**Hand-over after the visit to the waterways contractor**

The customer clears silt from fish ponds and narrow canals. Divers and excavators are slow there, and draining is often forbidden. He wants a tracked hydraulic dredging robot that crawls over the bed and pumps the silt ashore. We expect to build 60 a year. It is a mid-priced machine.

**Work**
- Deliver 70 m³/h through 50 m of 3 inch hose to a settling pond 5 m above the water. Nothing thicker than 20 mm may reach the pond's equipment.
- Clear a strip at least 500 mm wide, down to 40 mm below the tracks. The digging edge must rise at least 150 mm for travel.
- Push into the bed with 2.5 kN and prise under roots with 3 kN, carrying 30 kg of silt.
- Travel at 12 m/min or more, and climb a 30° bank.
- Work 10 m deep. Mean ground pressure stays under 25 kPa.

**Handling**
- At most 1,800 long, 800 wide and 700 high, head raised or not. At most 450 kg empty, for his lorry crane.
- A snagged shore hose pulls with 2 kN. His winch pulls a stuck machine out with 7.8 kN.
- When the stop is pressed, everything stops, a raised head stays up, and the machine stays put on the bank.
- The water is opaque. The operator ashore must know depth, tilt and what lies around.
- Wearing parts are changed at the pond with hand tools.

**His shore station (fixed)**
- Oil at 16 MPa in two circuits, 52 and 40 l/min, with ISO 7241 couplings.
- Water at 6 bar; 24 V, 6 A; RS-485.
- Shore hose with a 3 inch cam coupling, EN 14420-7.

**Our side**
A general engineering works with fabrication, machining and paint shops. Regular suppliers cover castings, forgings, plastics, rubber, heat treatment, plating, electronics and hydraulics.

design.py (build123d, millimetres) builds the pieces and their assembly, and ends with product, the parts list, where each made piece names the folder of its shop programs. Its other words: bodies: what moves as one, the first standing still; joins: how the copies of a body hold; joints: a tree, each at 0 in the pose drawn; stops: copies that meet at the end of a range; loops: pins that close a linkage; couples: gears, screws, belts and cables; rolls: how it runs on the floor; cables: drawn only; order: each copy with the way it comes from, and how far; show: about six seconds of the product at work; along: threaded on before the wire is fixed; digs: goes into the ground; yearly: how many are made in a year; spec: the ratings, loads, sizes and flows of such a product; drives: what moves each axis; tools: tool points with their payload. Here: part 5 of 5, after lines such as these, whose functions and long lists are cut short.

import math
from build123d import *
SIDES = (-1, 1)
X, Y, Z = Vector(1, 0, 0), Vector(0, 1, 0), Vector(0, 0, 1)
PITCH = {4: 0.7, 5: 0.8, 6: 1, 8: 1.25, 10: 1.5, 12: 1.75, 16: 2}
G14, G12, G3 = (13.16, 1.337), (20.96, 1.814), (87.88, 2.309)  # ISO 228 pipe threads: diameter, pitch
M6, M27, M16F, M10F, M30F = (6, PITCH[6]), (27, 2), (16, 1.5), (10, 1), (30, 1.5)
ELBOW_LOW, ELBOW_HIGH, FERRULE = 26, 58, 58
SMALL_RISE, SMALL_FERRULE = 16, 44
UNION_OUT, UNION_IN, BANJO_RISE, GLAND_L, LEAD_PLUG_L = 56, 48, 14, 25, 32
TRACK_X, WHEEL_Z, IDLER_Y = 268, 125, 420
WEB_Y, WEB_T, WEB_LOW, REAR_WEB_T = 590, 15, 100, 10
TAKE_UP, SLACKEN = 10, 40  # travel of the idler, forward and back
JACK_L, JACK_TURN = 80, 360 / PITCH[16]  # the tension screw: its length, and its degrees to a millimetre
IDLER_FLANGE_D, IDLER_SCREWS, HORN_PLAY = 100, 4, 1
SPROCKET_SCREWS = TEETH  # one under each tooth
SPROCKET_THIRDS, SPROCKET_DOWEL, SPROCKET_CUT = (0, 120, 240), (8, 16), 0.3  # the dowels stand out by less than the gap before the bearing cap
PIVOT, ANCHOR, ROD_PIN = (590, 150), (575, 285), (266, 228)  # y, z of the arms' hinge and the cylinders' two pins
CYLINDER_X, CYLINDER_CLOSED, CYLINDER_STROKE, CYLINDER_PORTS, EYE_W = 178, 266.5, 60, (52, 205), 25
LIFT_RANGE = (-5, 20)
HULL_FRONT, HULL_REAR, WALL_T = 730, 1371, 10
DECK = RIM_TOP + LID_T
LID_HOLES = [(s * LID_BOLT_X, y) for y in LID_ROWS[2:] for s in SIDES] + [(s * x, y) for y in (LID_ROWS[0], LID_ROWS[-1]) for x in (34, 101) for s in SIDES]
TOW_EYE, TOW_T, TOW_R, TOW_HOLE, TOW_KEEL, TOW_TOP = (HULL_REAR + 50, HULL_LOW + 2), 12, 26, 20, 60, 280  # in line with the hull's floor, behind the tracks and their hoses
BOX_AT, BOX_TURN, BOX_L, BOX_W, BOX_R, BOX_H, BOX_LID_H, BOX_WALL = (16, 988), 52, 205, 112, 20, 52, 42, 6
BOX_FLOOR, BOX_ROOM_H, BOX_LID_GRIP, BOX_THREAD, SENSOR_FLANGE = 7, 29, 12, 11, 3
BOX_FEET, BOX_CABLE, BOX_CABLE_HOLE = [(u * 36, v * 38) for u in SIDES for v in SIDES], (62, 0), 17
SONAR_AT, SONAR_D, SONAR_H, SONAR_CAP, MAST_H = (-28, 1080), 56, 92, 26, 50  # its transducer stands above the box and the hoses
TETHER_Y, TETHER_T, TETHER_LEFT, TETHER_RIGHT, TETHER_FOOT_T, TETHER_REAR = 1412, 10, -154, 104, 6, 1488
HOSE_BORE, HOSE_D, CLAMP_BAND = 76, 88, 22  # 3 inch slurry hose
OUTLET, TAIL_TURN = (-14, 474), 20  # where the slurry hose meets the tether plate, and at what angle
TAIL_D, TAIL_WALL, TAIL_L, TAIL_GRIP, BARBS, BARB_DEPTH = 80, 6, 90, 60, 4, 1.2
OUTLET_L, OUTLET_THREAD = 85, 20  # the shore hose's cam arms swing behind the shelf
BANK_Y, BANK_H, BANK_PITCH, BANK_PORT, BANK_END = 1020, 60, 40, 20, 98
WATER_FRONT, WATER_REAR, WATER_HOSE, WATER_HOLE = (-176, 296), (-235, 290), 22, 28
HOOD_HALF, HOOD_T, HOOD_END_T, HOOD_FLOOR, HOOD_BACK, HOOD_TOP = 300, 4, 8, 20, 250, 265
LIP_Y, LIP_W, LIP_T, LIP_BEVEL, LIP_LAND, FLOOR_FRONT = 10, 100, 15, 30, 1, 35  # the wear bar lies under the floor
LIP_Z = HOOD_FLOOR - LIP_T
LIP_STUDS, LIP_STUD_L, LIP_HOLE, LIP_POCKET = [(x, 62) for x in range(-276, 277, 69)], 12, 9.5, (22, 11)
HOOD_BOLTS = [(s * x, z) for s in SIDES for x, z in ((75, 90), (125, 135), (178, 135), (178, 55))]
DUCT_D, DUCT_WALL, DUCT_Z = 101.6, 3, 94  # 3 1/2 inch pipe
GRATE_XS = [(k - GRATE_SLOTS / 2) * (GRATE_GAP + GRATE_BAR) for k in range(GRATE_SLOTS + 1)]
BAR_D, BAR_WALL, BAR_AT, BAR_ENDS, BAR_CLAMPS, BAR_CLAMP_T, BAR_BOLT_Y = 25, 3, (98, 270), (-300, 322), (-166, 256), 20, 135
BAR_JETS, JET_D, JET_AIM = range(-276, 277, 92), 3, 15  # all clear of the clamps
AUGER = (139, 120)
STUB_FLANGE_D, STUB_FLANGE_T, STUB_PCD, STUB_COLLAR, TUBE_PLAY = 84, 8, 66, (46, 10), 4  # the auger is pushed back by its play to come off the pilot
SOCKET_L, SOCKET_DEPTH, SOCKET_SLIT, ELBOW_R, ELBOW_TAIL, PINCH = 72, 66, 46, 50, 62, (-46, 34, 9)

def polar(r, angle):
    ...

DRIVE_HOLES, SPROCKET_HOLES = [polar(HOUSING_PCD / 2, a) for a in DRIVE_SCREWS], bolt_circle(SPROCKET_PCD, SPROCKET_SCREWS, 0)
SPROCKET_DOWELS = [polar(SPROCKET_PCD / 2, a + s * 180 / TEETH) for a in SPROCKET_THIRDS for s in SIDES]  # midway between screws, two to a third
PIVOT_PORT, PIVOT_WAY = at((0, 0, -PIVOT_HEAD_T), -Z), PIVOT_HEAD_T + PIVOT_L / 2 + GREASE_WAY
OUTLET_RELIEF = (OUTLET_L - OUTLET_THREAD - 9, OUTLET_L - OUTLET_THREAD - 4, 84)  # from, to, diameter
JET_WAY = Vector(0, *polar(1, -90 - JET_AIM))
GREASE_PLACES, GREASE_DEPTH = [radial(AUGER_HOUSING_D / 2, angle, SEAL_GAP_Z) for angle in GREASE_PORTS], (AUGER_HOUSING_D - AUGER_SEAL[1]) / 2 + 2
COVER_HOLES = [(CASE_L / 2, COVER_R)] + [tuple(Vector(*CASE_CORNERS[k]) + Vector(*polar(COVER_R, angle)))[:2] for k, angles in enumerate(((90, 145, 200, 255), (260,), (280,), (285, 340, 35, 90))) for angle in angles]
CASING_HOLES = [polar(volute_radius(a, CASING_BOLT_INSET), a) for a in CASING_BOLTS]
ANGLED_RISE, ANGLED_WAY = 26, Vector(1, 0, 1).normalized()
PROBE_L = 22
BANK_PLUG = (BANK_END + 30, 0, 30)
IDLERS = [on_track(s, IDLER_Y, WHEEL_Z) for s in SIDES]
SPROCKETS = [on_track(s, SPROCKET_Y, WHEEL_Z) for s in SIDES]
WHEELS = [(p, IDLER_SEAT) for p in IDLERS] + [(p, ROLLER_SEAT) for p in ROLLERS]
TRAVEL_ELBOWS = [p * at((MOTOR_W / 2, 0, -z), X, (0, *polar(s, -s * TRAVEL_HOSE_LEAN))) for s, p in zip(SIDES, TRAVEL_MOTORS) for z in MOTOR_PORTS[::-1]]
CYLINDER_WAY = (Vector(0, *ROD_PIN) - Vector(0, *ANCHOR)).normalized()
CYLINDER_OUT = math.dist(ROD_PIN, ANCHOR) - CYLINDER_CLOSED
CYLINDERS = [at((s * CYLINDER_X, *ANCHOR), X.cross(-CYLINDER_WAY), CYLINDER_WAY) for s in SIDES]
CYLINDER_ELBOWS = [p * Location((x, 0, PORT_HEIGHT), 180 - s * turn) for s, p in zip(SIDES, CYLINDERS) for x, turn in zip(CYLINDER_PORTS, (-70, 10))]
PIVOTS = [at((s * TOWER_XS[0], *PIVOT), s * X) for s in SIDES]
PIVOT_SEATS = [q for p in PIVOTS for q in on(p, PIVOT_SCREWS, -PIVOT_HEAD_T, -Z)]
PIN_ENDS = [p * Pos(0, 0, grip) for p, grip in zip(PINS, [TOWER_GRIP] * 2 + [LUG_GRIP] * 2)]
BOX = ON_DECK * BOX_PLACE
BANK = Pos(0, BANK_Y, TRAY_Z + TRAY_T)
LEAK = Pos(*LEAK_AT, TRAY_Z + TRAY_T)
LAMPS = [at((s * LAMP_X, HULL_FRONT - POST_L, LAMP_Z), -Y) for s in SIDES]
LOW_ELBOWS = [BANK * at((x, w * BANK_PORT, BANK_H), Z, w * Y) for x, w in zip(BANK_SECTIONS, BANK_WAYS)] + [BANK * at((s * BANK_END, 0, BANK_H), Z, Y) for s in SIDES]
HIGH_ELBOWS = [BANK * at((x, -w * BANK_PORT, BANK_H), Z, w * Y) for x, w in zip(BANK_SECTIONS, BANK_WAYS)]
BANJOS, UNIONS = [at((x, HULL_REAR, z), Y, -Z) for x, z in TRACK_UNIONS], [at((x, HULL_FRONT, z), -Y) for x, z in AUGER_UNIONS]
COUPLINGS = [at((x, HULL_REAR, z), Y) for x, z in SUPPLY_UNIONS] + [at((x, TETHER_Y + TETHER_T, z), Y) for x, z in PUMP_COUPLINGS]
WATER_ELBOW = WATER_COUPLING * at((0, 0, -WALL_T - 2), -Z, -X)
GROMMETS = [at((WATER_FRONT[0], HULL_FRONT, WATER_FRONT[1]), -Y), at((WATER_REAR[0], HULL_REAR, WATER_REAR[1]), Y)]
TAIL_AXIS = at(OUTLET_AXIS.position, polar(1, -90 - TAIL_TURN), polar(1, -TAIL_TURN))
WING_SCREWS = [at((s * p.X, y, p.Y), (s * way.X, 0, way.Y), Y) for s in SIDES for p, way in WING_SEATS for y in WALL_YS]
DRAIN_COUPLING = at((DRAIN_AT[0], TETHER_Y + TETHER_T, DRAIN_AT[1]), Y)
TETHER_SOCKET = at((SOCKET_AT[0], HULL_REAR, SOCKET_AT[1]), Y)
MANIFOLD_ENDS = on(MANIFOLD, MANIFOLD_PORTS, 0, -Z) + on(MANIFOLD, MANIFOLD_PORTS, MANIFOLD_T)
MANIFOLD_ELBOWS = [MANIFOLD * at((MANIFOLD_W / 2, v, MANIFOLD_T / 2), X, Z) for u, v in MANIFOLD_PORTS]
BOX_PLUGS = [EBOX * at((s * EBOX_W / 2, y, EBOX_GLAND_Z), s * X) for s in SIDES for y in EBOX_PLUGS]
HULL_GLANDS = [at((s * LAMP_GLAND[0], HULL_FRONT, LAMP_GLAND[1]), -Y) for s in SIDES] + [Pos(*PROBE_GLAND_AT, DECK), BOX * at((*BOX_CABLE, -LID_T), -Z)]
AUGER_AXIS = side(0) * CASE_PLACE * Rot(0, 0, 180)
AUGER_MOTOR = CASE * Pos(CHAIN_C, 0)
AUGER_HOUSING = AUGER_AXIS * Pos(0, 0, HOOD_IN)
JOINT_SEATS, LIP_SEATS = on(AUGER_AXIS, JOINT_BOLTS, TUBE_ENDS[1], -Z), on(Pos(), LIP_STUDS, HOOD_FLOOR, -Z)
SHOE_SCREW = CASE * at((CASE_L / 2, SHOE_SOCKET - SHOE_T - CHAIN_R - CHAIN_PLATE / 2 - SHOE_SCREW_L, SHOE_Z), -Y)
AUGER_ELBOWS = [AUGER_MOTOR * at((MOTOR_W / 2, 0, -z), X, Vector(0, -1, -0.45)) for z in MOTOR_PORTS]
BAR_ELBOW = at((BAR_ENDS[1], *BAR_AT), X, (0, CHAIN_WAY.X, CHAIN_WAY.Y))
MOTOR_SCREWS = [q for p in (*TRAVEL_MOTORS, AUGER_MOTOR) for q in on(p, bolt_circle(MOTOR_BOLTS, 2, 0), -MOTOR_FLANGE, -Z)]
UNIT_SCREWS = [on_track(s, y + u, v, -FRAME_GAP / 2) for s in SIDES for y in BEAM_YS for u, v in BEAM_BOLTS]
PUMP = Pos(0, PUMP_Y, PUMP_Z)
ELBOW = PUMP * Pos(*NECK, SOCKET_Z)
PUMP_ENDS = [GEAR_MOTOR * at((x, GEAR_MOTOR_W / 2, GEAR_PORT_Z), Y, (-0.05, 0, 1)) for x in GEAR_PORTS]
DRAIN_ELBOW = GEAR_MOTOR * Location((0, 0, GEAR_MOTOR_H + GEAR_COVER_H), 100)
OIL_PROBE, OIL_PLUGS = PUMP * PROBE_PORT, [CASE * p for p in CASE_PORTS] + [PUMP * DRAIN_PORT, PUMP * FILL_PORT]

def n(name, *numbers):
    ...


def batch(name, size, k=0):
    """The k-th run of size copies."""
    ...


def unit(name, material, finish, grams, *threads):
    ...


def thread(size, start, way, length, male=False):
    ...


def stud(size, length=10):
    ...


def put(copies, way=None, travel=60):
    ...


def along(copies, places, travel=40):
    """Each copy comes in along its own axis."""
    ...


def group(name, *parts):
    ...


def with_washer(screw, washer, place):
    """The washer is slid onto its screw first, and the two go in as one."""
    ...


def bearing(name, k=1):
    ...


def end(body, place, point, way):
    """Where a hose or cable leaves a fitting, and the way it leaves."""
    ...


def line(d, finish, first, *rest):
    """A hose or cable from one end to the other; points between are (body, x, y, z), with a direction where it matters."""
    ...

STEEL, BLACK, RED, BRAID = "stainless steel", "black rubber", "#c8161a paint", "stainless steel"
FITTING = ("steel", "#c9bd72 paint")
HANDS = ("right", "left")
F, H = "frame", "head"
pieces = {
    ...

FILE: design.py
    "Small hose elbow": unit("crimped swivel hose elbow G1/4, 400 bar", *FITTING, 75, stud(G14)),
    "Bulkhead union": unit("bulkhead hose union M27 x 2 with bonded seal, 250 bar", "stainless steel 316", STEEL, 290, stud(M27, WALL_T + 2)),
    "Bulkhead banjo": unit("bulkhead banjo hose union M27 x 2 with bonded seals, 250 bar", "stainless steel 316", STEEL, 480, stud(M27, WALL_T + 2)),
    **{name: unit(f"bulkhead quick coupling ISO 7241 {kind}, M27 x 2 with bonded seal, 250 bar", "stainless steel 316", STEEL, grams, stud(M27, WALL_T + 2))  # no hose fits another's port
       for name, kind, grams in (("Quick coupling", "3/4 inch, male", 330), ("Return coupling", "3/4 inch, female", 560), ("Bank supply coupling", "1/2 inch, male", 290), ("Bank return coupling", "1/2 inch, female", 460))},
    "Water coupling": unit("bulkhead claw coupling for water, 40 mm claws, M27 x 2, female G1/2", "stainless steel 316", STEEL, 230, stud(M27, WALL_T + 2), thread(G12, (0, 0, -WALL_T - 2), Z, 12)),
    "Drain coupling": unit("bulkhead quick coupling ISO 7241 3/8 inch, M16 x 1.5", "stainless steel 316", STEEL, 140, stud(M16F, WALL_T + 2)),
    "Tether socket": unit("subsea bulkhead connector, 4 pins, 10 A, keyed, M27 x 2, with moulded lead", "stainless steel 316", "black plastic", 220, stud(M27, WALL_T + 2)),
}
pieces["Frame web"]["threads"] = [thread((16, PITCH[16]), (0, WHEEL_Z, 0), Z, WEB_T)]
pieces["Outlet pipe"]["threads"] = [thread(G3, (0, 0, OUTLET_L), -Z, OUTLET_L - OUTLET_RELIEF[1], True)]
pieces["Pump housing screw"]["finish"] = "blackened stainless steel"

bodies, joins, joints, couples, stops, loops, track_groups = {"frame": []}, [], [], [], [], [], []
for i, (s, hand) in enumerate(zip(SIDES, HANDS)):
    k, out = i + 1, s * X
    wheels = [("Idler hub", "Idler axle", k, i)] + [("Roller", "Roller axle", 3 * i + j + 1, 2 + 3 * i + j) for j in range(3)]
    for wheel, shaft, number, w in wheels:
        inner, outer, clips, seals = (batch(name, 2, w) for name in ("Wheel bearing inner", "Wheel bearing outer", "Wheel circlip", "Wheel seal"))
        name = f"{hand} idler" if w < 2 else f"{hand} roller {number - 3 * i}"
        bodies[name] = n(wheel, number) + outer + seals
        joins += [[c, f"{wheel}-{number}", "press"] for c in outer + seals] + [[c, f"{shaft}-{number}", "press"] for c in inner]
        joints.append({"name": name, "type": "hinge", "on": f"{hand} fork" if w < 2 else F, "moves": name, "at": list(WHEELS[w][0].position), "axis": list(X)})
        treads = batch("Idler disc", 2, i) if w < 2 else n(wheel, number)
        couples += [{"follows": name, "drive": f"{hand} track", "between": [c, third], "belt": f"Rubber track-{k}"} for c in treads for third in batch("Sprocket", len(SPROCKET_THIRDS), i)]
        discs = [put(copies, way) for e, way in enumerate((-out, out)) for copies in (n("Idler disc", 2 * i + e + 1), batch("Idler screw", IDLER_SCREWS, 2 * i + e))] if w < 2 else []
        track_groups.append(group(name, put(n(wheel, number)), discs, put(bearing("Wheel bearing", 2 * w + 1), -out, 30), put(n(shaft, number), out, 90),
                                  put(bearing("Wheel bearing", 2 * w + 2), out, 30), [put([part[e]], way, 20) for part in (clips, seals) for e, way in enumerate((-out, out))]))
    bodies[f"{hand} idler"] += batch("Idler disc", 2, i) + batch("Idler screw", 2 * IDLER_SCREWS, i)
    bodies[f"{hand} fork"] = batch("Fork leg", 2, i) + n("Crosshead", k) + n("Idler axle", k) + batch("Wheel bearing inner", 2, i) + batch("Wheel circlip", 2, i) + batch("Fork bolt", 3, i) + n("Grease bolt", k) + batch("Fork washer", 4, i)
    bodies[f"{hand} tensioner"] = n("Tension screw", k)
    bodies[f"{hand} lock nut"] = n("Tension lock nut", k)
    bodies[f"{hand} sprocket"] = n("Sprocket hub", k) + batch("Sprocket", len(SPROCKET_THIRDS), i) + batch("Sprocket dowel", len(SPROCKET_DOWELS), i) + batch("Sprocket screw", SPROCKET_SCREWS, i) + batch("Hub bearing inner", 2, i) + n("Travel motor shaft", k)
    bodies[f"{hand} barrel"] = n("Lift cylinder barrel", k) + n("Small hose elbow", 3 + 2 * i, 4 + 2 * i)
    bodies[f"{hand} rod"] = n("Lift cylinder rod", k)
    joins += [[f"{plate}-{k}", f"{tie}-{k}", "weld"] for plate in ("Inner frame plate", "Outer frame plate") for tie in ("Frame roof", "Frame web", "Rear web")]  # TIG, as all welds here
    joins += [[c, f"Crosshead-{k}", "weld"] for c in batch("Fork leg", 2, i)] + [[c, f"Sprocket hub-{k}", "press"] for c in batch("Hub bearing inner", 2, i) + batch("Sprocket dowel", len(SPROCKET_DOWELS), i)]
    joins += [[f"Hub seal-{2 * i + e + 1}", f"{housing}-{k}", "press"] for e, housing in enumerate(("Drive housing", "Bearing cap"))]
    joints += [
        {"name": f"{hand} track", "type": "hinge", "on": F, "moves": f"{hand} sprocket", "at": list(SPROCKETS[i].position), "axis": list(X)},
        {"name": f"{hand} tensioner", "type": "screw", "on": F, "moves": f"{hand} tensioner", "at": [s * TRACK_X, WEB_Y, WHEEL_Z], "axis": list(Y), "pitch": PITCH[16], "range": [-TAKE_UP * JACK_TURN, SLACKEN * JACK_TURN],
         "after": {f"{hand} lock nut": TAKE_UP * JACK_TURN, f"{hand} idler slide": -TAKE_UP}, "holds_by": [f"Tension lock nut-{k}", f"Frame web-{k}"]},  # its tip pushes the fork, which the belt pulls back
        {"name": f"{hand} lock nut", "type": "screw", "on": f"{hand} tensioner", "moves": f"{hand} lock nut", "at": [s * TRACK_X, WEB_Y, WHEEL_Z], "axis": list(Y), "pitch": PITCH[16], "range": [0, TAKE_UP * JACK_TURN]},  # backed off far enough for the whole take-up
        {"name": f"{hand} idler slide", "type": "slide", "on": F, "moves": f"{hand} fork", "at": list(IDLERS[i].position), "axis": list(Y), "range": [-TAKE_UP, SLACKEN],
         "after": {f"{hand} tensioner": SLACKEN * JACK_TURN}, "holds_by": [f"Fork washer-{4 * i + 2}", f"Outer frame plate-{k}"]},  # all four fork bolts clamp it, and are slackened to move it
        {"name": f"{hand} cylinder swing", "type": "hinge", "on": F, "moves": f"{hand} barrel", "at": list(CYLINDERS[i].position), "axis": list(X)},
        {"name": f"{hand} cylinder", "type": "slide", "on": f"{hand} barrel", "moves": f"{hand} rod", "at": list(CYLINDERS[i].position), "axis": list(CYLINDER_WAY), "range": [-CYLINDER_OUT, CYLINDER_STROKE - CYLINDER_OUT]},
    ]
    stops += [{"joint": f"{hand} idler slide", "at": v, "between": [f"Fork bolt-{3 * i + 3}", f"Outer frame plate-{k}"]} for v in (-TAKE_UP, SLACKEN)]
    loops.append({"between": [f"{hand} rod", H], "at": [s * CYLINDER_X, *ROD_PIN], "axis": list(X)})
    track_groups += [
        group(f"{hand} fork", put(n("Crosshead", k)), put(n("Fork leg", 2 * i + 1), -out), put(n("Fork leg", 2 * i + 2), out)),
        group(f"{hand} sprocket", put(n("Sprocket hub", k)), put(batch("Sprocket dowel", len(SPROCKET_DOWELS), i), out), put(batch("Sprocket", len(SPROCKET_THIRDS), i), out), put(batch("Sprocket screw", SPROCKET_SCREWS, i), out)),
        *[group(f"{hand} {name.lower()}", put(n(name, k)), put(bearing("Hub bearing", 2 * i + e + 1), way, 40), put(n("Hub seal", 2 * i + e + 1), way, 20)) for e, name, way in ((0, "Drive housing", out), (1, "Bearing cap", -out))],
        group(f"{hand} track unit", put(n("Inner frame plate", k)), put(n("Frame web", k) + n("Rear web", k), out), put(n("Frame roof", k), out), put(n("Outer frame plate", k), out),
              put(n("Tension lock nut", k), -Z, 90), put(n("Tension screw", k), Y, 90), put([f"@{hand} fork"], -Y, 220), put([f"@{hand} idler"], -Y, 200),
              [put(n("Fork washer", 4 * i + e + 1, 4 * i + e + 3), way) for e, way in enumerate((-out, out))], put(n("Fork bolt", 3 * i + 1, 3 * i + 2), -out), put(n("Fork bolt", 3 * i + 3) + n("Grease bolt", k), out),
              [put([f"@{hand} roller {j}"], -Z, 100) for j in (1, 2, 3)], put(batch("Roller bolt", 3, i), -out), put(n("Grease bolt", *range(3 * i + 3, 3 * i + 6)), out),
              put([f"@{hand} sprocket"], Y, 200), put([f"@{hand} drive housing"], -out), put(batch("Housing screw", len(DRIVE_HOLES), i), -out), put([f"@{hand} bearing cap"], out),
              put(n("Cap O-ring", k), out, 20), put(n("Cap cover", k), out), put(batch("Cap screw", 4, i) + n("Grease nipple", k), out), put(n("Angled grease nipple", k), Z, 20),
              put(n("Motor O-ring", k), -out, 20), put(n("Travel motor", k) + n("Travel motor shaft", k), -out, 80), [put([f"@{c}"], -out) for c in batch("Motor screw", 2, i)], put(batch("Long hose elbow", 2, 2 + i), Y),
              {"put": n("Rubber track", k), "in_place": "wound"}),  # the endless belt is levered over the wheels with the idler slackened
    ]

GRATE_BARS, WELD_STUDS, LIP_NUTS = batch("Grate bar", len(GRATE_XS)), batch("Wear bar stud", len(LIP_STUDS)), batch("Wear bar nut", len(LIP_STUDS))
bodies[H] = [*batch("Arm", 2), *batch("Arm bush", 2), *batch("Rod lug", 2), *batch("Rod pin", 2), *n("Pin washer", 3, 4), *n("Pin bolt", 3, 4), *batch("Hood bolt", len(HOOD_BOLTS)), *batch("Hood washer", len(HOOD_BOLTS)), *batch("Bar clamp", 2), *batch("Clamp bolt", 2), *batch("Clamp nut", 2),
             *batch("Bar set bolt", 2), *batch("Auger housing bolt", 4), *batch("Case bolt", 2), *batch("Motor screw", 2, 2), *batch("Cover screw", len(COVER_HOLES)), *batch("Casing screw", len(CASING_HOLES)), *batch("Pump housing screw", 4),
             *batch("Thrust bearing outer", 2), *batch("Pump motor bolt", 2), *batch("Riser screw", 2), *n("Hose elbow", 7, 8), *batch("Angled hose end", 2), "Small hose elbow-7", "Wheel bearing inner-17",
             *batch("Bolt seal", 6), "End plate O-ring-1", "Motor O-ring-3", *n("Wedge washer", 5, 6), *batch("Riser O-ring", 2), *batch("Auger seal", 2), *batch("Grease plug", 2), *batch("Oil plug", 4),
             *GRATE_BARS, *WELD_STUDS, *LIP_NUTS, *batch("Stub bolt", 4), "Grease nipple-5", "Water hose elbow-1",
             *[f"{name}-1" for name in ("Head plate", "Cradle", "Suction pipe", "Suction neck", "Hood shell", "Grate", "Idle end plate", "Drive end plate", "Spray bar", "Bar plug", "Wear bar", "Auger stub", "Auger housing", "Auger circlip",
                                        "Auger bearing outer", "Chain case", "Auger motor", "Roller chain", "Chain shoe", "Shoe screw", "Shoe nut", "Cover O-ring", "Case cover", "Level plug", "Wear plate", "Volute O-ring",
                                        "Pump casing", "Casing O-ring", "Bearing housing", "Cup spacer", "Seal seat", "Adapter O-ring", "Motor adapter", "Oil probe", "Pump motor O-ring", "Pump motor", "Pump motor cover",
                                        "Riser flange", "Riser", "Discharge elbow", "Pinch screw")]]
FLIGHTS = batch("Right-hand flight", 3) + batch("Left-hand flight", 3)
bodies["auger"] = [*FLIGHTS, *batch("Paddle", 2), *batch("Auger flange bolt", 6), "Wheel bearing outer-17", *n("Wheel seal", 17, 18),
                   *[f"{name}-1" for name in ("Auger tube", "Core plug", "Auger flange", "Auger bearing inner", "Auger shaft", "Wheel spacer", "Auger key", "Chain wheel", "Wheel washer", "Wheel screw")]]
bodies["auger motor rotor"] = ["Auger motor shaft-1", "Motor chain wheel-1", "Wheel washer-2", "Wheel screw-2"]
bodies["impeller"] = [*batch("Thrust bearing inner", 2), "End bolt-1", *[f"{name}-1" for name in ("Pump shaft", "Cone spacer", "Bearing nut", "Seal head", "Impeller shim", "Impeller key", "Impeller", "End washer", "Pump motor shaft")]]

WELDS = {
    "Front beam-1": batch("Tower", 2) + batch("Outer tower", 2), "Outer tower-1": ["Beam end-1"], "Outer tower-2": ["Beam end-2"], "Cross beam-1": n("Beam end", 3, 4),
    "Hull tub-1": ["Front wall-1", "Rear wall-1", *batch("Hull foot", 2), *batch("Tray rail", 2), "Hull rim-1", "Tow lug-1"], "Hull rim-1": ["Front wall-1", "Rear wall-1"], "Front wall-1": ["Hull foot-1"], "Rear wall-1": ["Tow lug-1"],
    "Right wing-1": n("Rail post", 1, 2), "Left wing-1": n("Rail post", 3, 4), "Cross rail-1": n("Rail collar", 1, 3),
    "Side rail-1": n("Rail post", 1, 2) + n("Rail collar", 1, 2), "Side rail-2": n("Rail post", 3, 4) + n("Rail collar", 3, 4),
    "Tether foot-1": ["Tether plate-1", *batch("Tether cheek", 2)], "Tether plate-1": ["Outlet pipe-1", *batch("Tether cheek", 2)], "Outlet pipe-1": ["Hose tail-1"], "Lid-1": ["Hose fender-1"],
    "Head plate-1": [*batch("Arm", 2), *batch("Rod lug", 2), "Cradle-1", "Suction pipe-1"], "Cradle-1": [*batch("Arm", 2), "Suction neck-1"], "Suction pipe-1": ["Suction neck-1"],
    "Hood shell-1": ["Idle end plate-1", "Drive end plate-1", *WELD_STUDS], "Grate-1": GRATE_BARS, "Auger tube-1": [*FLIGHTS, *batch("Paddle", 2), "Auger flange-1"], "Riser flange-1": ["Riser-1"],
}
PRESSED = {  # seal head, seal seat, plugs and hose grip by their rubber or ribs
    "Hose tail-1": ["Hose cuff-1"], **{f"Beam end-{k}": n("Track dowel", k) for k in range(1, 5)},
    "Arm-1": ["Arm bush-1"], "Arm-2": ["Arm bush-2"], "Side rail-1": n("Rail plug", 1, 2), "Side rail-2": n("Rail plug", 3, 4),
    "Auger tube-1": ["Wheel bearing outer-17", *n("Wheel seal", 17, 18), "Core plug-1"], "Auger housing-1": [*batch("Auger seal", 2), "Auger bearing outer-1"], "Auger shaft-1": ["Auger bearing inner-1"],
    "Pump shaft-1": [*batch("Thrust bearing inner", 2), "Seal head-1"], "Bearing housing-1": ["Seal seat-1"],
}
joins += [[a, b, how] for how, table in (("weld", WELDS), ("press", PRESSED)) for a, others in table.items() for b in others]
joins += [[FLIGHTS[k], FLIGHTS[k + 1], "weld"] for k in (0, 1, 3, 4)]
joins += [["Discharge elbow-1", "Riser-1", "clamp"], *[[c, "Hose cuff-1", "clamp"] for c in batch("Hose clamp", 2)]]
joints += [
    {"name": "head lift", "type": "hinge", "on": F, "moves": H, "at": [0, *PIVOT], "axis": list(-X), "range": list(LIFT_RANGE)},
    {"name": "auger", "type": "hinge", "on": H, "moves": "auger", "at": [0, *AUGER], "axis": list(-X)},
    {"name": "auger motor", "type": "hinge", "on": H, "moves": "auger motor rotor", "at": list(AUGER_MOTOR.position), "axis": list(-X)},
    {"name": "impeller", "type": "hinge", "on": H, "moves": "impeller", "at": list(PUMP.position), "axis": list(Z)},
]
couples.append({"follows": "auger motor", "drive": "auger", "between": ["Motor chain wheel-1", "Chain wheel-1"], "belt": "Roller chain-1"})

# Screws with no wedge washer or locking nut are set in thread locker, and in thread sealant where their hole runs into a dry room; neither is drawn
order = [
    *[with_washer(*parts) for parts in zip(batch("Motor screw", 6) + batch("Track unit screw", 16), batch("Wedge washer", 22), MOTOR_SCREWS + UNIT_SCREWS)],
    *track_groups,
    group("front beam", put(n("Front beam")), put(batch("Tower", 2), -Z, 90), [put(n(part, k), s * X) for part in ("Outer tower", "Beam end", "Track dowel") for k, s in enumerate(SIDES, 1)]),
    group("rear beam", put(n("Cross beam")), [put(n(part, k), s * X) for part in ("Beam end", "Track dowel") for k, s in enumerate(SIDES, 3)]),
    group("hull", put(n("Hull tub")), put(batch("Tray rail", 2), Z, 220), put(batch("Hull foot", 2), -Z), put(n("Front wall"), -Y), put(n("Rear wall"), Y), put(n("Tow lug"), Y, 90), put(n("Hull rim"), Z)),
    group("head frame", put(n("Cradle")), put(n("Suction neck"), -Z), put(n("Suction pipe"), -Y), put(n("Head plate"), -Y), put(n("Arm", 1), -X), put(n("Arm", 2), X), put(batch("Rod lug", 2), Y),
          put(n("Arm bush", 1), -X), put(n("Arm bush", 2), X)),
    group("hood", put(n("Hood shell")), put(n("Idle end plate"), -X), put(n("Drive end plate"), X), put(WELD_STUDS, -Z, 20), put(n("Wear bar"), -Z, 20), put(LIP_NUTS, -Z, 20)),
    group("grate", put(n("Grate")), put(GRATE_BARS, -Y, 20)),
    group("auger spindle", put(n("Auger housing")), put(n("Auger seal", 2), -X), put(n("Auger seal", 1), -X), put(bearing("Auger bearing"), X), put(n("Auger circlip"), X, 20), put(n("Auger shaft"), -X, 100),
          put(n("Wheel spacer"), X), put(n("Auger key"), AUGER_AXIS.x_axis.direction, 20), along(batch("Grease plug", 2), [AUGER_HOUSING * p for p in GREASE_PLACES], 20)),
    group("auger", put(n("Auger tube")), [put([c], -Y if k % 3 != 1 else Y, 100) for k, c in enumerate(FLIGHTS)], put(n("Paddle", 1), Z, 70), put(n("Paddle", 2), -Z, 70), put(n("Auger flange"), X),
          put(n("Core plug"), -X), put(bearing("Wheel bearing", 17), -X), put(n("Wheel seal", 18), -X), put(n("Wheel seal", 17), -X)),
    group("chain case", put(n("Chain case")), put(n("End plate O-ring") + n("Motor O-ring", 3), -X, 20), put(n("Cover O-ring"), X, 20), along(batch("Oil plug", 2), OIL_PLUGS, 20)),
    group("spray bar", put(n("Spray bar")), put(n("Bar clamp", 1), -X, 160), put(n("Bar clamp", 2), X, 100), put(n("Bar plug"), -X), put(n("Water hose elbow"), X)),
    group("pump spindle", put(n("Pump shaft")), put(bearing("Thrust bearing", 1), Z, 70), put(n("Cone spacer") + n("Cup spacer"), Z), put(bearing("Thrust bearing", 2), Z), put(n("Bearing nut"), Z)),
    group("pump cartridge", put(n("Bearing housing")), put(["@pump spindle"], Z, 150), put(n("Seal seat"), -Z, 70), put(n("Seal head"), -Z), put(n("Impeller shim"), -Z), put(n("Impeller key"), X, 20),
          put(n("Adapter O-ring"), Z), put(n("Motor adapter"), Z), put(n("Pump motor O-ring"), Z), put(n("Pump motor") + n("Pump motor cover") + n("Pump motor shaft"), Z), put(batch("Pump motor bolt", 2), Z, 130),
          along(n("Oil plug", 3, 4), OIL_PLUGS[2:], 20)),
    group("riser", put(n("Riser flange")), put(n("Riser"), Z), put(n("Riser O-ring", 2), Z, 20)),
    group("pump", put(n("Pump casing")), put(n("Riser O-ring"), Z), put(["@riser"], Z), put(batch("Riser screw", 2), Z), put(n("Casing O-ring"), Z), put(["@pump cartridge"], Z, 130), put(batch("Pump housing screw", 4), Z),
          put(n("Impeller"), -Z), put(n("End washer"), -Z), put(n("End bolt"), -Z), put(n("Volute O-ring"), -Z, 20), along(n("Oil probe"), [OIL_PROBE], 60), put(batch("Angled hose end", 2), Y), put(n("Small hose elbow", 7), Z),
          put(n("Discharge elbow"), Z, 90), put(n("Pinch screw"), -Y, 70)),
    group("valve tray", put(n("Tray")), put(n("Valve bank"), Z), put(batch("Bank screw", 4), -Z), put(batch("Hose elbow", 6), Z), put(batch("Long hose elbow", 4), Z), put(n("Electrical box"), Z), put(n("Leak probe"), Z),
          put(n("Electrics screw", 1, 2, 3, 4, 9, 10), Z), along(batch("Lead plug", 8), BOX_PLUGS), put(n("Valve board"), Z), put(batch("Electrics screw", 4, 1), Z), put(n("Electrical box lid"), Z), put(batch("Electrical lid screw", 4), Z)),
    group("manifold", put(n("Lift manifold")), put(n("Manifold O-ring"), Y), along(batch("Small hose end", 4), MANIFOLD_ENDS), put(n("Small hose elbow", 1, 2), X)),
    group("tether bracket", put(n("Tether foot")), put(n("Tether plate"), Z), put(n("Outlet pipe"), Y, 40), put(n("Hose tail"), -Y, 40), put(batch("Tether cheek", 2), Z), put(n("Outlet coupling"), Y, 40)),
    *[group(f"{hand} rail", put(n("Side rail", i + 1)), put(n("Rail collar", 2 * i + 1), Y, 420), put(n("Rail post", 2 * i + 1), Y, 330), put(n("Rail collar", 2 * i + 2), Y, 90), put(n("Rail post", 2 * i + 2), Y))
      for i, hand in enumerate(HANDS)],
    group("wings", put(["@right rail"]), put(n("Right wing"), X), put(n("Cross rail"), Z), put(["@left rail"], X), put(n("Left wing"), -X),
          put(n("Rail plug", 1, 3), Y, 20), put(n("Rail plug", 2, 4), -Z, 20)),
    group("sensor box", put(n("Sensor box")), put(n("Box O-ring", 1), -Z), put(n("Box O-ring", 2), Z), put(n("Depth sensor"), -BOX.x_axis.direction)),
    group("lid", put(n("Lid")), put(n("Hose fender"), Z), put(n("Cable gland", 4), -Z), put(n("Sonar mast") + n("Test plug") + n("Cable gland", 3), Z), put(n("Sonar"), Z), put(["@sensor box"], Z), put(n("Inertial unit"), Z), put(batch("Box foot screw", 4), Z),
          put(n("Sensor box lid"), Z), put(batch("Box lid screw", 4), Z)),  # its three leads are plugged in before it goes down
    put(["@hull"]), put(["@front beam"], -Y, 150), put(["@rear beam"], -Z), put(batch("Hull screw", 4), -Z),
    put(["@valve tray"], Z, 220), put(batch("Tray screw", 4), Z), put(["@manifold"], -Y, 70), put(batch("Manifold screw", 3), Y),
    put(batch("Bulkhead union", 2), -Y), put(batch("Bulkhead banjo", 4), Y), put(n("Bank supply coupling") + n("Bank return coupling") + n("Tether socket"), Y), *along(batch("Cable gland", 2), HULL_GLANDS),
    *along(batch("Hose grommet", 2), GROMMETS), put(batch("Apron", 2), -Y), put(batch("Sheet washer", 4, 2), -Y), put(batch("Apron screw", 4), -Y),
    put(["@head frame"], -Y, 120), *[put(n("Pivot pin", k + 1), -s * X, 70) for k, s in enumerate(SIDES)], *along(batch("Pivot screw", 4), PIVOT_SEATS), *along(n("Grease nipple", 3, 4), [p * PIVOT_PORT for p in PIVOTS]),
    *[step for k, s in enumerate(SIDES) for step in (put(n("Lift cylinder barrel", k + 1) + n("Lift cylinder rod", k + 1), Z, 90), put(n("Eye spacer", k + 1), Z), put(n("Anchor pin", k + 1) + n("Rod pin", k + 1), s * X, 70))],
    *along(batch("Pin washer", 4), PIN_ENDS), *along(batch("Pin bolt", 4), PIN_ENDS), *along(n("Small hose elbow", 3, 4, 5, 6), CYLINDER_ELBOWS),
    *[step for i, (s, hand) in enumerate(zip(SIDES, HANDS)) for step in (put([f"@{hand} track unit"], s * X, 320), *[put([f"@{c}"], s * X, 130) for c in batch("Track unit screw", 8, i)])],
    put(["@hood"], -Y), put(["@grate"], -Y, 240), put(batch("Hood washer", len(HOOD_BOLTS)), -Y), put(batch("Hood bolt", len(HOOD_BOLTS)), -Y), put(["@spray bar"], Z), put(batch("Clamp bolt", 2), Z), put(batch("Clamp nut", 2), -Z, 20), put(batch("Bar set bolt", 2), -Y),
    {"put": ["@auger spindle"], "path": [[-70, 0, 0], [0, -240, 0]]}, {"put": ["@auger"], "path": [[1 - TUBE_PLAY, 0, 0], [0, -240, 0]]}, put(n("Auger stub"), -X), put(batch("Stub bolt", 4) + n("Grease nipple", 5), -X),
    *[{"put": [c], "path": [[-21, 0, 0], [0, 0, math.copysign(30, p.position.Z - AUGER[1])], [0, -240, 0]]}
      for c, p in sorted(zip(batch("Auger flange bolt", 6), JOINT_SEATS), key=lambda bolt: -bolt[1].position.Y)],  # over or under the tube, the rear ones first
    put(["@chain case"], X, 80), put(batch("Bolt seal", 6), X, 70), put(batch("Auger housing bolt", 4) + batch("Case bolt", 2), X, 70),
    put(n("Auger motor") + n("Auger motor shaft"), -X), *[put([f"@{c}"], -X) for c in batch("Motor screw", 2, 2)], *along(n("Hose elbow", 7, 8), AUGER_ELBOWS),
    put(n("Chain wheel") + n("Motor chain wheel"), X), put(batch("Wheel washer", 2), X), put(batch("Wheel screw", 2), X), {"put": n("Roller chain"), "in_place": "wound"},  # and closed by its connecting link
    put(n("Chain shoe"), X), *along(n("Shoe screw") + n("Shoe nut"), [SHOE_SCREW] * 2, 60), put(n("Case cover"), X), put(batch("Cover screw", len(COVER_HOLES)) + n("Level plug"), X),
    put(n("Wear plate"), Z, 150), put(["@pump"], Z, 200), put(batch("Casing screw", len(CASING_HOLES)), -Z),
    put(batch("Post", 2), -Y), *[put(n("Lamp body", k) + n("Lamp lenses", k) + n("Lamp face", k), Z, 100) for k in (1, 2)], put(batch("Post bolt", 2), Y, 90),
    put(["@wings"], Z, 180), *along(batch("Sheet washer", 8), WING_SCREWS), *along(batch("Wing screw", 8), WING_SCREWS),
    put(n("Lid O-ring"), Z), put(["@lid"], Z), put(batch("Lid bolt", len(LID_HOLES)) + batch("Eye bolt", 4), Z),
    put(["@tether bracket"], Z), put(batch("Tether bolt", 4), Z), put(n("Quick coupling") + n("Return coupling") + n("Drain coupling") + n("Water coupling"), Y), put(n("Water hose elbow", 2), -Y),
    *[put([c], TAIL_AXIS.z_axis.direction, 70) for c in n("Hose cuff") + batch("Hose clamp", 2)],
]


def straight(body, place, length):
    return end(body, place, (0, 0, length), Z if length > 0 else -Z)


def elbow(body, place, rise=ELBOW_LOW, length=FERRULE):
    return end(body, place, (length, 0, rise), X)


def small(body, place):
    return elbow(body, place, SMALL_RISE, SMALL_FERRULE)


def angled(place):
    return end(H, place, Z * ANGLED_RISE + ANGLED_WAY * FERRULE, ANGLED_WAY)


def from_box(k):
    """A cable's first two points: on its terminal, and just outside plug k of the electrical box."""
    return end(F, BOX_PLUGS[k], (0, 0, -24), Z), (F, *(BOX_PLUGS[k] * Pos(0, 0, LEAD_PLUG_L)).position, BOX_PLUGS[k].z_axis.direction)


def through(gland, way):
    """Two points that lead a cable straight through a gland: outward (1) or inward (-1)."""
    return [(F, *(gland * Pos(0, 0, z)).position, gland.z_axis.direction * way) for z in (-12, GLAND_L)[::way]]


# The slurry hose is fast at both ends, 932 long between them, and lies loose in a bow. The bow takes up the lift: it closes
# on the fender at -5 degrees, and opens over the right wing at 20, to a least radius of 185. It is drawn as it lies at 0
S_BEND = [((-121, 831, 471), (-0.53, 1, -0.22)), ((-174, 1008, 472), (-0.04, 1, 0.12)), ((-107, 1219, 479), (0.76, 1, -0.07))]


def on_slurry_hose(d, *angles):
    """Points for a hose that lies loose on it, in open straps, at angles from its crown."""
    gap = (HOSE_D + d) / 2 + 6
    return [(F, *(Vector(p) + Vector(way).cross(Z).normalized() * polar(gap, a)[1] + Z * polar(gap, a)[0]), way) for (p, way), a in zip(S_BEND, angles)]


def loop(x, y, z, r, start, quarters):
    """A turn of spare lead, sinking as it goes; it lets the lid be raised and the lead be unplugged."""
    turn = math.copysign(1, quarters)
    return [(F, x + polar(r, a)[0], y + polar(r, a)[1], z - abs(a - start) / 36, polar(turn, a + 90)) for a in (start + turn * 90 * k for k in range(abs(quarters) + 1))]


# Supplies, all from the shore station:
#   oil, 16 MPa, 52 l/min: the 3/4 inch couplings (male in, female out) and the drain coupling, to the pump motor; its valve is ashore.
#   oil, 16 MPa, 40 l/min: the 1/2 inch couplings (male in, female out), to the valve bank; its sections feed the right track
#     (5 l/min), the auger (20 l/min), the lift cylinders by way of the manifold, and the left track (5 l/min).
#   water, 0.6 MPa: the claw coupling, to the spray bar.
#   24 V, 6 A, and RS-485: tether socket, to the valve board and its 7.5 A fuse. The board drives eight valve coils through
#     the loom (four at a time, each held at up to 0.8 A by its spool's shunt), and two lamps (0.75 A each). It feeds and reads
#     the inertial unit, depth sensor and sonar (0.3 A in all), and reads the leak and oil probes. Its own 5 V rail takes 0.05 A.
#     The cables have four cores to tether and sensors, ten in the loom, and two to lamps and probes.
#   The stop buttons ashore cut the 24 V: the spools spring to neutral. The pump runs on, as it still lacks the bypass valve that must unload its oil. Lock valves hold the head;
#     counterbalance valves stop the tracks, which have no brake, so that on a bank the tow line stays made fast.
cables = [
    line(HOSE_D, BRAID, end(H, ELBOW, (0, ELBOW_R + ELBOW_TAIL, SOCKET_L + ELBOW_R), Y), *[(F, *p, way) for p, way in S_BEND], straight(F, TAIL_AXIS, TAIL_L)),

    line(20, BRAID, angled(PUMP_ENDS[0]), *on_slurry_hose(20, 59, 20, 28), straight(F, COUPLINGS[2], -UNION_IN)),
    line(20, BRAID, angled(PUMP_ENDS[1]), *on_slurry_hose(20, 82, 43, 52), straight(F, COUPLINGS[3], -UNION_IN)),
    line(14, BRAID, small(H, DRAIN_ELBOW), (H, -17, 540, 507), *on_slurry_hose(14, 36, -4, -20), straight(F, DRAIN_COUPLING, -UNION_IN)),
    line(WATER_HOSE, BLACK, elbow(F, WATER_ELBOW), (F, -250, 1440, 438, (-0.4, 1, -0.3)), (F, -254, 1496, 356, (0.12, -0.2, -1)), (F, WATER_REAR[0], HULL_REAR + 8, WATER_REAR[1], -Y), (F, WATER_REAR[0], HULL_REAR - 20, WATER_REAR[1], -Y),
         (F, WATER_FRONT[0], HULL_FRONT + 30, WATER_FRONT[1], -Y), (F, WATER_FRONT[0], HULL_FRONT - 4, WATER_FRONT[1], -Y), (F, -112, 648, 332, (0.9, -0.16, 0.42)), (F, -10, 648, 370), (F, 100, 600, 360),
         (H, 240, 440, 380), (H, 358, 318, 416), (H, 371, 190, 408), elbow(H, BAR_ELBOW)),
    line(16, BLACK, straight(F, UNIONS[0], UNION_OUT), (F, 30, 585, 312), (H, 112, 440, 385), elbow(H, AUGER_ELBOWS[1])),
    line(16, BLACK, straight(F, UNIONS[1], UNION_OUT), (F, 40, 592, 350), (H, 150, 480, 388), elbow(H, AUGER_ELBOWS[0])),
    line(11, BLACK, straight(F, MANIFOLD_ENDS[2], SMALL_FERRULE), (F, 0, 594, 280, (-1, -0.2, 0)), small("right barrel", CYLINDER_ELBOWS[0])),
    line(11, BLACK, straight(F, MANIFOLD_ENDS[3], SMALL_FERRULE), (F, -5, 602, 330, (-1, -0.1, 0.1)), (F, -132, 540, 360), small("right barrel", CYLINDER_ELBOWS[1])),
    line(11, BLACK, small(F, MANIFOLD_ELBOWS[0]), (F, 86, 590, 306), small("left barrel", CYLINDER_ELBOWS[2])),
    line(11, BLACK, small(F, MANIFOLD_ELBOWS[1]), (F, 104, 560, 338), small("left barrel", CYLINDER_ELBOWS[3])),
    *[line(16, BLACK, elbow(F, upper, BANJO_RISE), elbow(F, lower, ELBOW_HIGH)) for upper, lower in zip(BANJOS, TRAVEL_ELBOWS)],  # flat on the rear wall, ahead of the tracks' ends and the tow eye
    *[line(d, BLACK, elbow(F, LOW_ELBOWS[k]), straight(F, place, -UNION_IN)) for d, k, place in ((16, 0, BANJOS[0]), (16, 1, UNIONS[0]), (16, 3, BANJOS[2]), (20, 4, COUPLINGS[0]), (20, 5, COUPLINGS[1]))],
    *[line(16, BLACK, elbow(F, HIGH_ELBOWS[k], ELBOW_HIGH), straight(F, place, -UNION_IN)) for k, place in ((0, BANJOS[1]), (1, UNIONS[1]), (3, BANJOS[3]))],
    line(11, BLACK, elbow(F, LOW_ELBOWS[2]), straight(F, MANIFOLD_ENDS[0], SMALL_FERRULE)),
    line(11, BLACK, elbow(F, HIGH_ELBOWS[2], ELBOW_HIGH), straight(F, MANIFOLD_ENDS[1], SMALL_FERRULE)),
    line(7, "grey rubber", *from_box(0), (F, -136, 1158, 254, (0, -1, 0.7)), (F, -128, 1090, 330), (F, -112, 1000, 384, -Y), *loop(-36, 870, 384, 70, 180, 5), (F, 36, 780, 366, X), *through(HULL_GLANDS[2], 1), (F, 66, 738, 472, -Y),
         (F, 62, 640, 472), (H, 54, 466, 400), (H, 100, 480, 312), straight(H, OIL_PROBE, PROBE_L)),
    *[line(6, BLACK, *from_box(k), (F, s * 134, y, 262, (0, -1, 1)), (F, s * 136, 1120, 322, (0, -1, 0.3)), (F, s * 136, 1000, 336, -Y), *through(gland, 1), (F, s * 154, 682, 356, s * X), end(F, lamp, (-s * 22, -14, 14), Vector(-s, -0.2, -0.7)))
      for k, y, s, gland, lamp in zip((1, 6), (1190, 1226), SIDES, HULL_GLANDS, LAMPS)],
    line(7, BLACK, *from_box(2), (F, -134, 1258, 263, Z), (F, -128, 1250, 340), *loop(-40, 1190, 386, 66, 180, 5), (F, 40, 1062, 357, (0.5, -1, 0)), *through(HULL_GLANDS[3], -1),
         (F, *(BOX * Pos(BOX_CABLE[0] - 30, 0, 36)).position, -BOX.x_axis.direction), end(F, BOX, (BOX_FEET[0][0] + 20, 0, BOX_FLOOR + 18), X)),
    line(6, BLACK, end(F, BOX, (12 - BOX_L / 2, 0, BOX_H / 2), X), end(F, BOX, (BOX_FEET[0][0] - 20, 0, BOX_H / 2), -X)),
    line(10, BLACK, *from_box(3), (F, -140, 1286, 270, (0, -0.3, 1)), (F, -126, 1280, 326, (0.36, 0.1, 1)), straight(F, TETHER_SOCKET, -UNION_IN)),
    line(5, BLACK, *from_box(4), (F, 127, 1166, 234, -Y), end(F, LEAK, (0, 8, 11), Y)),
    line(9, BLACK, *from_box(5), (F, 136, 1190, 244, -Y), end(F, BANK, (BANK_END + 24, 15, BANK_PLUG[2]), Y)),
    line(6, BLACK, *from_box(7), (F, 133, 1294, 262, Z), (F, 128, 1285, 336), *loop(66, 1236, 370, 50, 0, -4), (F, -4, 1124, 354, (-0.6, -1, 0)), [F, [*SONAR_AT, DECK - 10], list(-Z)]),
]

product = {
    "name": "Tracked hydraulic dredging robot",
    "yearly": 60,
    "pieces": pieces, "bodies": bodies, "joins": joins, "joints": joints, "couples": couples, "stops": stops, "loops": loops, "cables": cables, "order": order,
    "drives": [
        *[{"joint": f"{hand} track", "by": [f"Travel motor-{k}", f"Travel motor shaft-{k}"], "rated": 270, "peak": 400, "speed": 138} for k, hand in enumerate(HANDS, 1)],
        {"joint": "head lift", "by": ["Lift cylinder barrel-2", "Lift cylinder rod-2"], "rated": 1900, "peak": 3000, "speed": 5, "brake": True},  # both cylinders together, pulling at 10 and 16 MPa; lock valves are the brake
        {"joint": "auger", "by": ["Auger motor-1", "Auger motor shaft-1"], "rated": 160, "peak": 215, "speed": 1200},
        {"joint": "impeller", "by": ["Pump motor-1", "Pump motor shaft-1"], "rated": 40, "peak": 46, "speed": 14400},
    ],
    "tools": [{"on": "Wear bar-1", "at": [0, LIP_Y, LIP_Z], "payload_kg": 30}],  # a hood full of silt
    "digs": ["Wear bar-1", *WELD_STUDS, *LIP_NUTS, "Hood shell-1", "Idle end plate-1", "Drive end plate-1"],
    "rolls": {"along": list(-Y), "wheels": [[f"{hand} track", f"Sprocket-{k}"] for k, hand in zip((1, 1 + len(SPROCKET_THIRDS)), HANDS)]},  # the sprockets drive the belts, and the belts lie on the floor
    "show": [
        {"move": {"head lift": 20}, "seconds": 1.2},
        {"move": {"roll": 200}, "seconds": 1.2},
        {"light": True, "seconds": 0.4},
        {"move": {"head lift": 0, "auger": 360, "impeller": 720}, "seconds": 1.2},
        {"move": {"roll": 500, "auger": 1800, "impeller": 4320}, "seconds": 2.5, "steady": True},
    ],
    "spec": {
        "grams": 350000,
        "volts": 24, "watts": 120, "ip": 68,
        "loads": [*[{"in": c, "bar": 1} for c in ("Hull tub-1", "Lid-1", "Chain case-1", "Case cover-1", "Sensor box-1", "Sensor box lid-1")],  # 10 m of water, which presses from outside
                  {"in": "Pump casing-1", "bar": 3}, {"in": "Spray bar-1", "bar": 6}, {"in": "Lift manifold-1", "bar": 160},
                  {"on": "Wear bar-1", "newtons": 2500, "way": list(Y), "at": [0, LIP_Y, LIP_Z]},  # the tracks' push on the lip
                  {"on": "Wear bar-1", "newtons": 3000, "way": list(-Z), "at": [0, LIP_Y, LIP_Z]},  # prising under a root, until the machine tips
                  {"on": "Outlet coupling-1", "newtons": 2000, "way": list(Y), "at": [OUTLET[0], TETHER_Y + OUTLET_L, OUTLET[1]]},  # a shore hose that snags
                  {"on": "Tow lug-1", "newtons": 7800, "way": list(Y), "at": [0, *TOW_EYE]}],  # twice its weight and more, to winch it out of mud
        "flows": [{"of": "water", "bar": 3, "in": [0, HOOD_BACK + 5, DUCT_Z], "out": list((ELBOW * Pos(0, ELBOW_R + ELBOW_TAIL - 5, SOCKET_L + ELBOW_R)).position), "bore": 20},  # slurry, 70 m3/h
                  {"of": "water", "bar": 6, "in": [BAR_ENDS[1] - 20, *BAR_AT], "out": list(Vector(BAR_JETS[0], *BAR_AT) + JET_WAY * (BAR_D / 2 - 1)), "bore": 2.5}],
    },
}
